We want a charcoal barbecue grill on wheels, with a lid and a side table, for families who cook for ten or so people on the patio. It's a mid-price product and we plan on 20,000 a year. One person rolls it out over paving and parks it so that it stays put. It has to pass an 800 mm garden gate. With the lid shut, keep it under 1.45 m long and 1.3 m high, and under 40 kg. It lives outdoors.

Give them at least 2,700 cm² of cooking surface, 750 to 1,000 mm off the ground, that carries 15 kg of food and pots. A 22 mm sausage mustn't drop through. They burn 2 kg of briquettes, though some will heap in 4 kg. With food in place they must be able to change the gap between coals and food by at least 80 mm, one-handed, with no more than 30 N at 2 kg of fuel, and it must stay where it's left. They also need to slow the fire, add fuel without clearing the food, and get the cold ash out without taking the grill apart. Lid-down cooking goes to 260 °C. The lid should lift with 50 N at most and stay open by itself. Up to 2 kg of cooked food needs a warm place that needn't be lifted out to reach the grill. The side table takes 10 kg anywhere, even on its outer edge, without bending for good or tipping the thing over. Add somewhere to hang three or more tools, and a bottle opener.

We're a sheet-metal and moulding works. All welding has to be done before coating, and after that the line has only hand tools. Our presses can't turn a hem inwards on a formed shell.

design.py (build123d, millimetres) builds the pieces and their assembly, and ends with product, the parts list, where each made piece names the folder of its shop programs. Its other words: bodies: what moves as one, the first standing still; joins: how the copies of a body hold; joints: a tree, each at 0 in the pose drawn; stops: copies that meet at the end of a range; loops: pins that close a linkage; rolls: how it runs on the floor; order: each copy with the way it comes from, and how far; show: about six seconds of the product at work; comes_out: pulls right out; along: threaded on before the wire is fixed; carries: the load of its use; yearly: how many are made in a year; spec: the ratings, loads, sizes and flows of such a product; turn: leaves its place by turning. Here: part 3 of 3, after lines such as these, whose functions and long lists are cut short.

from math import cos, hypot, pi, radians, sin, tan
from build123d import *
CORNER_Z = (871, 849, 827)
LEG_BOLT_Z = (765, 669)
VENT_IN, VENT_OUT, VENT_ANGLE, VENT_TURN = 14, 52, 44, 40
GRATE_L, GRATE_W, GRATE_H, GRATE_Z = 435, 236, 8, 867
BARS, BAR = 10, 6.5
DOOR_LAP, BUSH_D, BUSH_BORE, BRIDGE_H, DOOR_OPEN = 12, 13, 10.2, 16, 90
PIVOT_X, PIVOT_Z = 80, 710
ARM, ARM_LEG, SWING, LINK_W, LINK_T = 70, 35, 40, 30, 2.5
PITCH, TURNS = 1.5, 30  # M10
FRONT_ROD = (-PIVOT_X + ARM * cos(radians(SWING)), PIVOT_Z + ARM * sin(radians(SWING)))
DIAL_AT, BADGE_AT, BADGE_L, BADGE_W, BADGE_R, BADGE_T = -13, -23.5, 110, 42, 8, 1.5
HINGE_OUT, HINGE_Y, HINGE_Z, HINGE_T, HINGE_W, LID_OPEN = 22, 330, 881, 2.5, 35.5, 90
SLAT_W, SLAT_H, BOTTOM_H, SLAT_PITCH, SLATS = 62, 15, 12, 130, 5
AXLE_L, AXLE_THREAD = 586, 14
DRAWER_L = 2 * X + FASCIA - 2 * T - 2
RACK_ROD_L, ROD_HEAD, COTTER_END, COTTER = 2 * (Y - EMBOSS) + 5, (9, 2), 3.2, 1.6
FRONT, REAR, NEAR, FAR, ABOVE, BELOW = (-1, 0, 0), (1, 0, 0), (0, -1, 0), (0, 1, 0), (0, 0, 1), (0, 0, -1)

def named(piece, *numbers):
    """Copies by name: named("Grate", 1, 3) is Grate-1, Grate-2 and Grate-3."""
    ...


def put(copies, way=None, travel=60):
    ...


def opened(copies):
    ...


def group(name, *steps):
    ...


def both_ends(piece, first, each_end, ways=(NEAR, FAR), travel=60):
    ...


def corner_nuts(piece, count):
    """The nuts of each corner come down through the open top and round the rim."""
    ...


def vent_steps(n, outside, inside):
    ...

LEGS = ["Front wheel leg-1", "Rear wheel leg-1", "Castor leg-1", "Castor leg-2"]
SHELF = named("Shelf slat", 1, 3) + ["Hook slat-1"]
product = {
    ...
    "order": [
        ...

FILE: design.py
        *both_ends("Corner screw", 1, 6), *corner_nuts("Corner nut", len(CORNER_Z)),
        *[group(f"wheel leg {n}", put(LEGS[n - 1]), put(named("Leg spacer", 2 * n - 1, 2 * n), FAR), put(f"Leg cap-{n}", ABOVE),
                put(f"Rail rivet nut-{n}", FAR), put(named("Bracket rivet nut", 2 * n - 1, 2 * n), way)) for n, way in ((1, FRONT), (2, REAR))],

        *[group(f"castor leg {n}", put(f"Castor plate-{n}"), put(f"Weld nut-{n}", BELOW), put(f"Castor leg-{n}", ABOVE), put(named("Leg spacer", first, first + 1), NEAR),
                put(f"Leg cap-{n + 2}", ABOVE), put(f"Rail rivet nut-{n + 2}", NEAR)) for n, first in ((1, 7), (2, 5))],
        group("bottom shelf", put("Long rail-1"), put(named("Bottom slat", 1, SLATS), REAR), put("Long rail-2", REAR), *both_ends("End rail", 1, 1),
              *both_ends("Rail spacer", 1, 2), *both_ends("Rail plug", 1, 2, (FRONT, REAR))),
        put("@wheel leg 1", NEAR), put("@wheel leg 2", NEAR), put("@castor leg 1", FAR), put("@castor leg 2", FAR),
        put(named("Mount screw", 1, 2) + named("Leg screw", 1, 2), NEAR), put("Bottle opener-1", FAR), put(named("Leg screw", 3, 4) + named("Opener screw", 1, 2), FAR),
        *corner_nuts("Leg nut", len(LEG_BOLT_Z)),
        put("@bottom shelf", BELOW, 100), *both_ends("Rail screw", 1, 2, (FAR, NEAR)), put("Label-1", NEAR),
        put("Axle-1", FRONT, AXLE_L),
        *[step for n, way in ((1, FRONT), (2, REAR)) for step in (
            group(f"wheel {n}", put(f"Wheel-{n}"), put(f"Tyre-{n}", way)), put(f"@wheel {n}", way), put(f"Wheel washer-{n}", way), put(f"Wheel nut-{n}", way),
            put([f"Castor {part}-{n}" for part in ("stem", "hood", "wheels")], BELOW))],
        group("hooks", put("Hook rail-1"), put(named("Hook", 1, 2), BELOW)),
        group("side shelf", put(SHELF[0]), put("Front bracket-1", BELOW), put("Rear bracket-1", BELOW), put(SHELF[1:], ABOVE),
              put(named("Hook washer", 1, 2), NEAR), put("@hooks", NEAR), put(named("Hook screw", 1, 2), NEAR), put(named("Hook nut", 1, 2), FAR, 15)),
        put("@side shelf", NEAR), *both_ends("Bracket screw", 1, 2, (FRONT, REAR), 25),
        group("drawer", put("Drawer front-1"), put("Drawer pull-1", BELOW), put("Ash drawer-1", REAR)), put("@drawer", FRONT, DRAWER_L + 20),
        put(named("Bumper", 1, 4), ABOVE),
        {"put": ["@tray"], "turn": {"at": [FRONT_ROD[0] + 2 * PIVOT_X, 0, FRONT_ROD[1]], "axis": list(FAR), "angle": 6}, "path": [[-11, 0, 1.2], [0, 0, 21], [12, 0, 0], [0, 0, 200]]},
        *both_ends("Rack strut", 1, 1, (FAR, NEAR)), *both_ends("Strut pin", 1, 1, (FAR, NEAR)), opened(named("Strut split pin", 1, 2)),
        put(named("Grate", 1, 3), ABOVE, 100),
        put("Warming rack-1", ABOVE), *both_ends("Strut pin", 3, 1), put(named("Strut clip", 1, 2), FRONT, 20),
        group("lid handle", put("Lid handle-1"), put(named("Tube insert", 1, 2), REAR)),
        group("right lid end", put("Right lid end-1"), put(["Lid angle-1", "Rack spacer-1"], FAR)), group("left lid end", put("Left lid end-1"), put(["Lid angle-2", "Rack spacer-2"], NEAR)),
        group("lid", put("Lid skin-1"), put(named("Lid lip", 1, 2), BELOW), put("Badge-1", ABOVE), put("@right lid end", NEAR, 100), put("@left lid end", FAR, 100),
              *both_ends("Skin rivet", 1, 4, (FRONT, REAR)), put("Lid trim-1", FRONT), *both_ends("Blind rivet", 1, 2),
              put(named("Handle cup", 1, 2), FRONT), put("@lid handle", FRONT), put(named("Handle washer", 1, 2), REAR), put(named("Handle screw", 1, 2), REAR),
              put(["Thermometer-1", "Thermometer dial-1"], (sin(radians(DIAL_AT)), 0, cos(radians(DIAL_AT)))), put("Thermometer nut-1", (-sin(radians(DIAL_AT)), 0, -cos(radians(DIAL_AT)))),
              *vent_steps(3, NEAR, FAR), *vent_steps(4, FAR, NEAR),
              put(named("Upper hinge", 1, 2), REAR), put(named("Upper hinge screw", 1, 4), REAR), put(named("Upper hinge nut", 1, 4), FRONT)),
        put("@lid", ABOVE, 150), *both_ends("Lid pin", 1, 1), put(named("Lid clip", 1, 2), REAR),
        put("Rack rod-1", NEAR, RACK_ROD_L + 20), put("Rod clip-1", FRONT, 20),
    ],
    "show": [
        {"move": {"lid": LID_OPEN, "latch": 90}, "seconds": 1.5},
        {"move": {"door": DOOR_OPEN, "right inlet": VENT_TURN, "right outlet": VENT_TURN}, "seconds": 1},
        {"move": {"crank": -360 * TURNS}, "seconds": 3, "steady": True},
    ],

    "carries": [{"on": SHELF, "newtons": 100}, {"on": named("Grate", 1, 3), "newtons": 150}, {"on": ["Charcoal tray-1"], "newtons": 40}, {"on": ["Warming rack-1"], "newtons": 20}],
    "spec": {"size": [670, 1280, 1150], "grams": 32600,
             "loads": [{"on": "Grate-1", "newtons": 100, "way": list(BELOW), "at": [0, BAR / 2 - 1.5 * GRATE_W - 1, GRATE_Z + GRATE_H]}],  # a brush on the outermost bar
             "work": [{"drive": "crank", "by": "hand", "out": "lift", "travel": 2 * SWING}]},
}
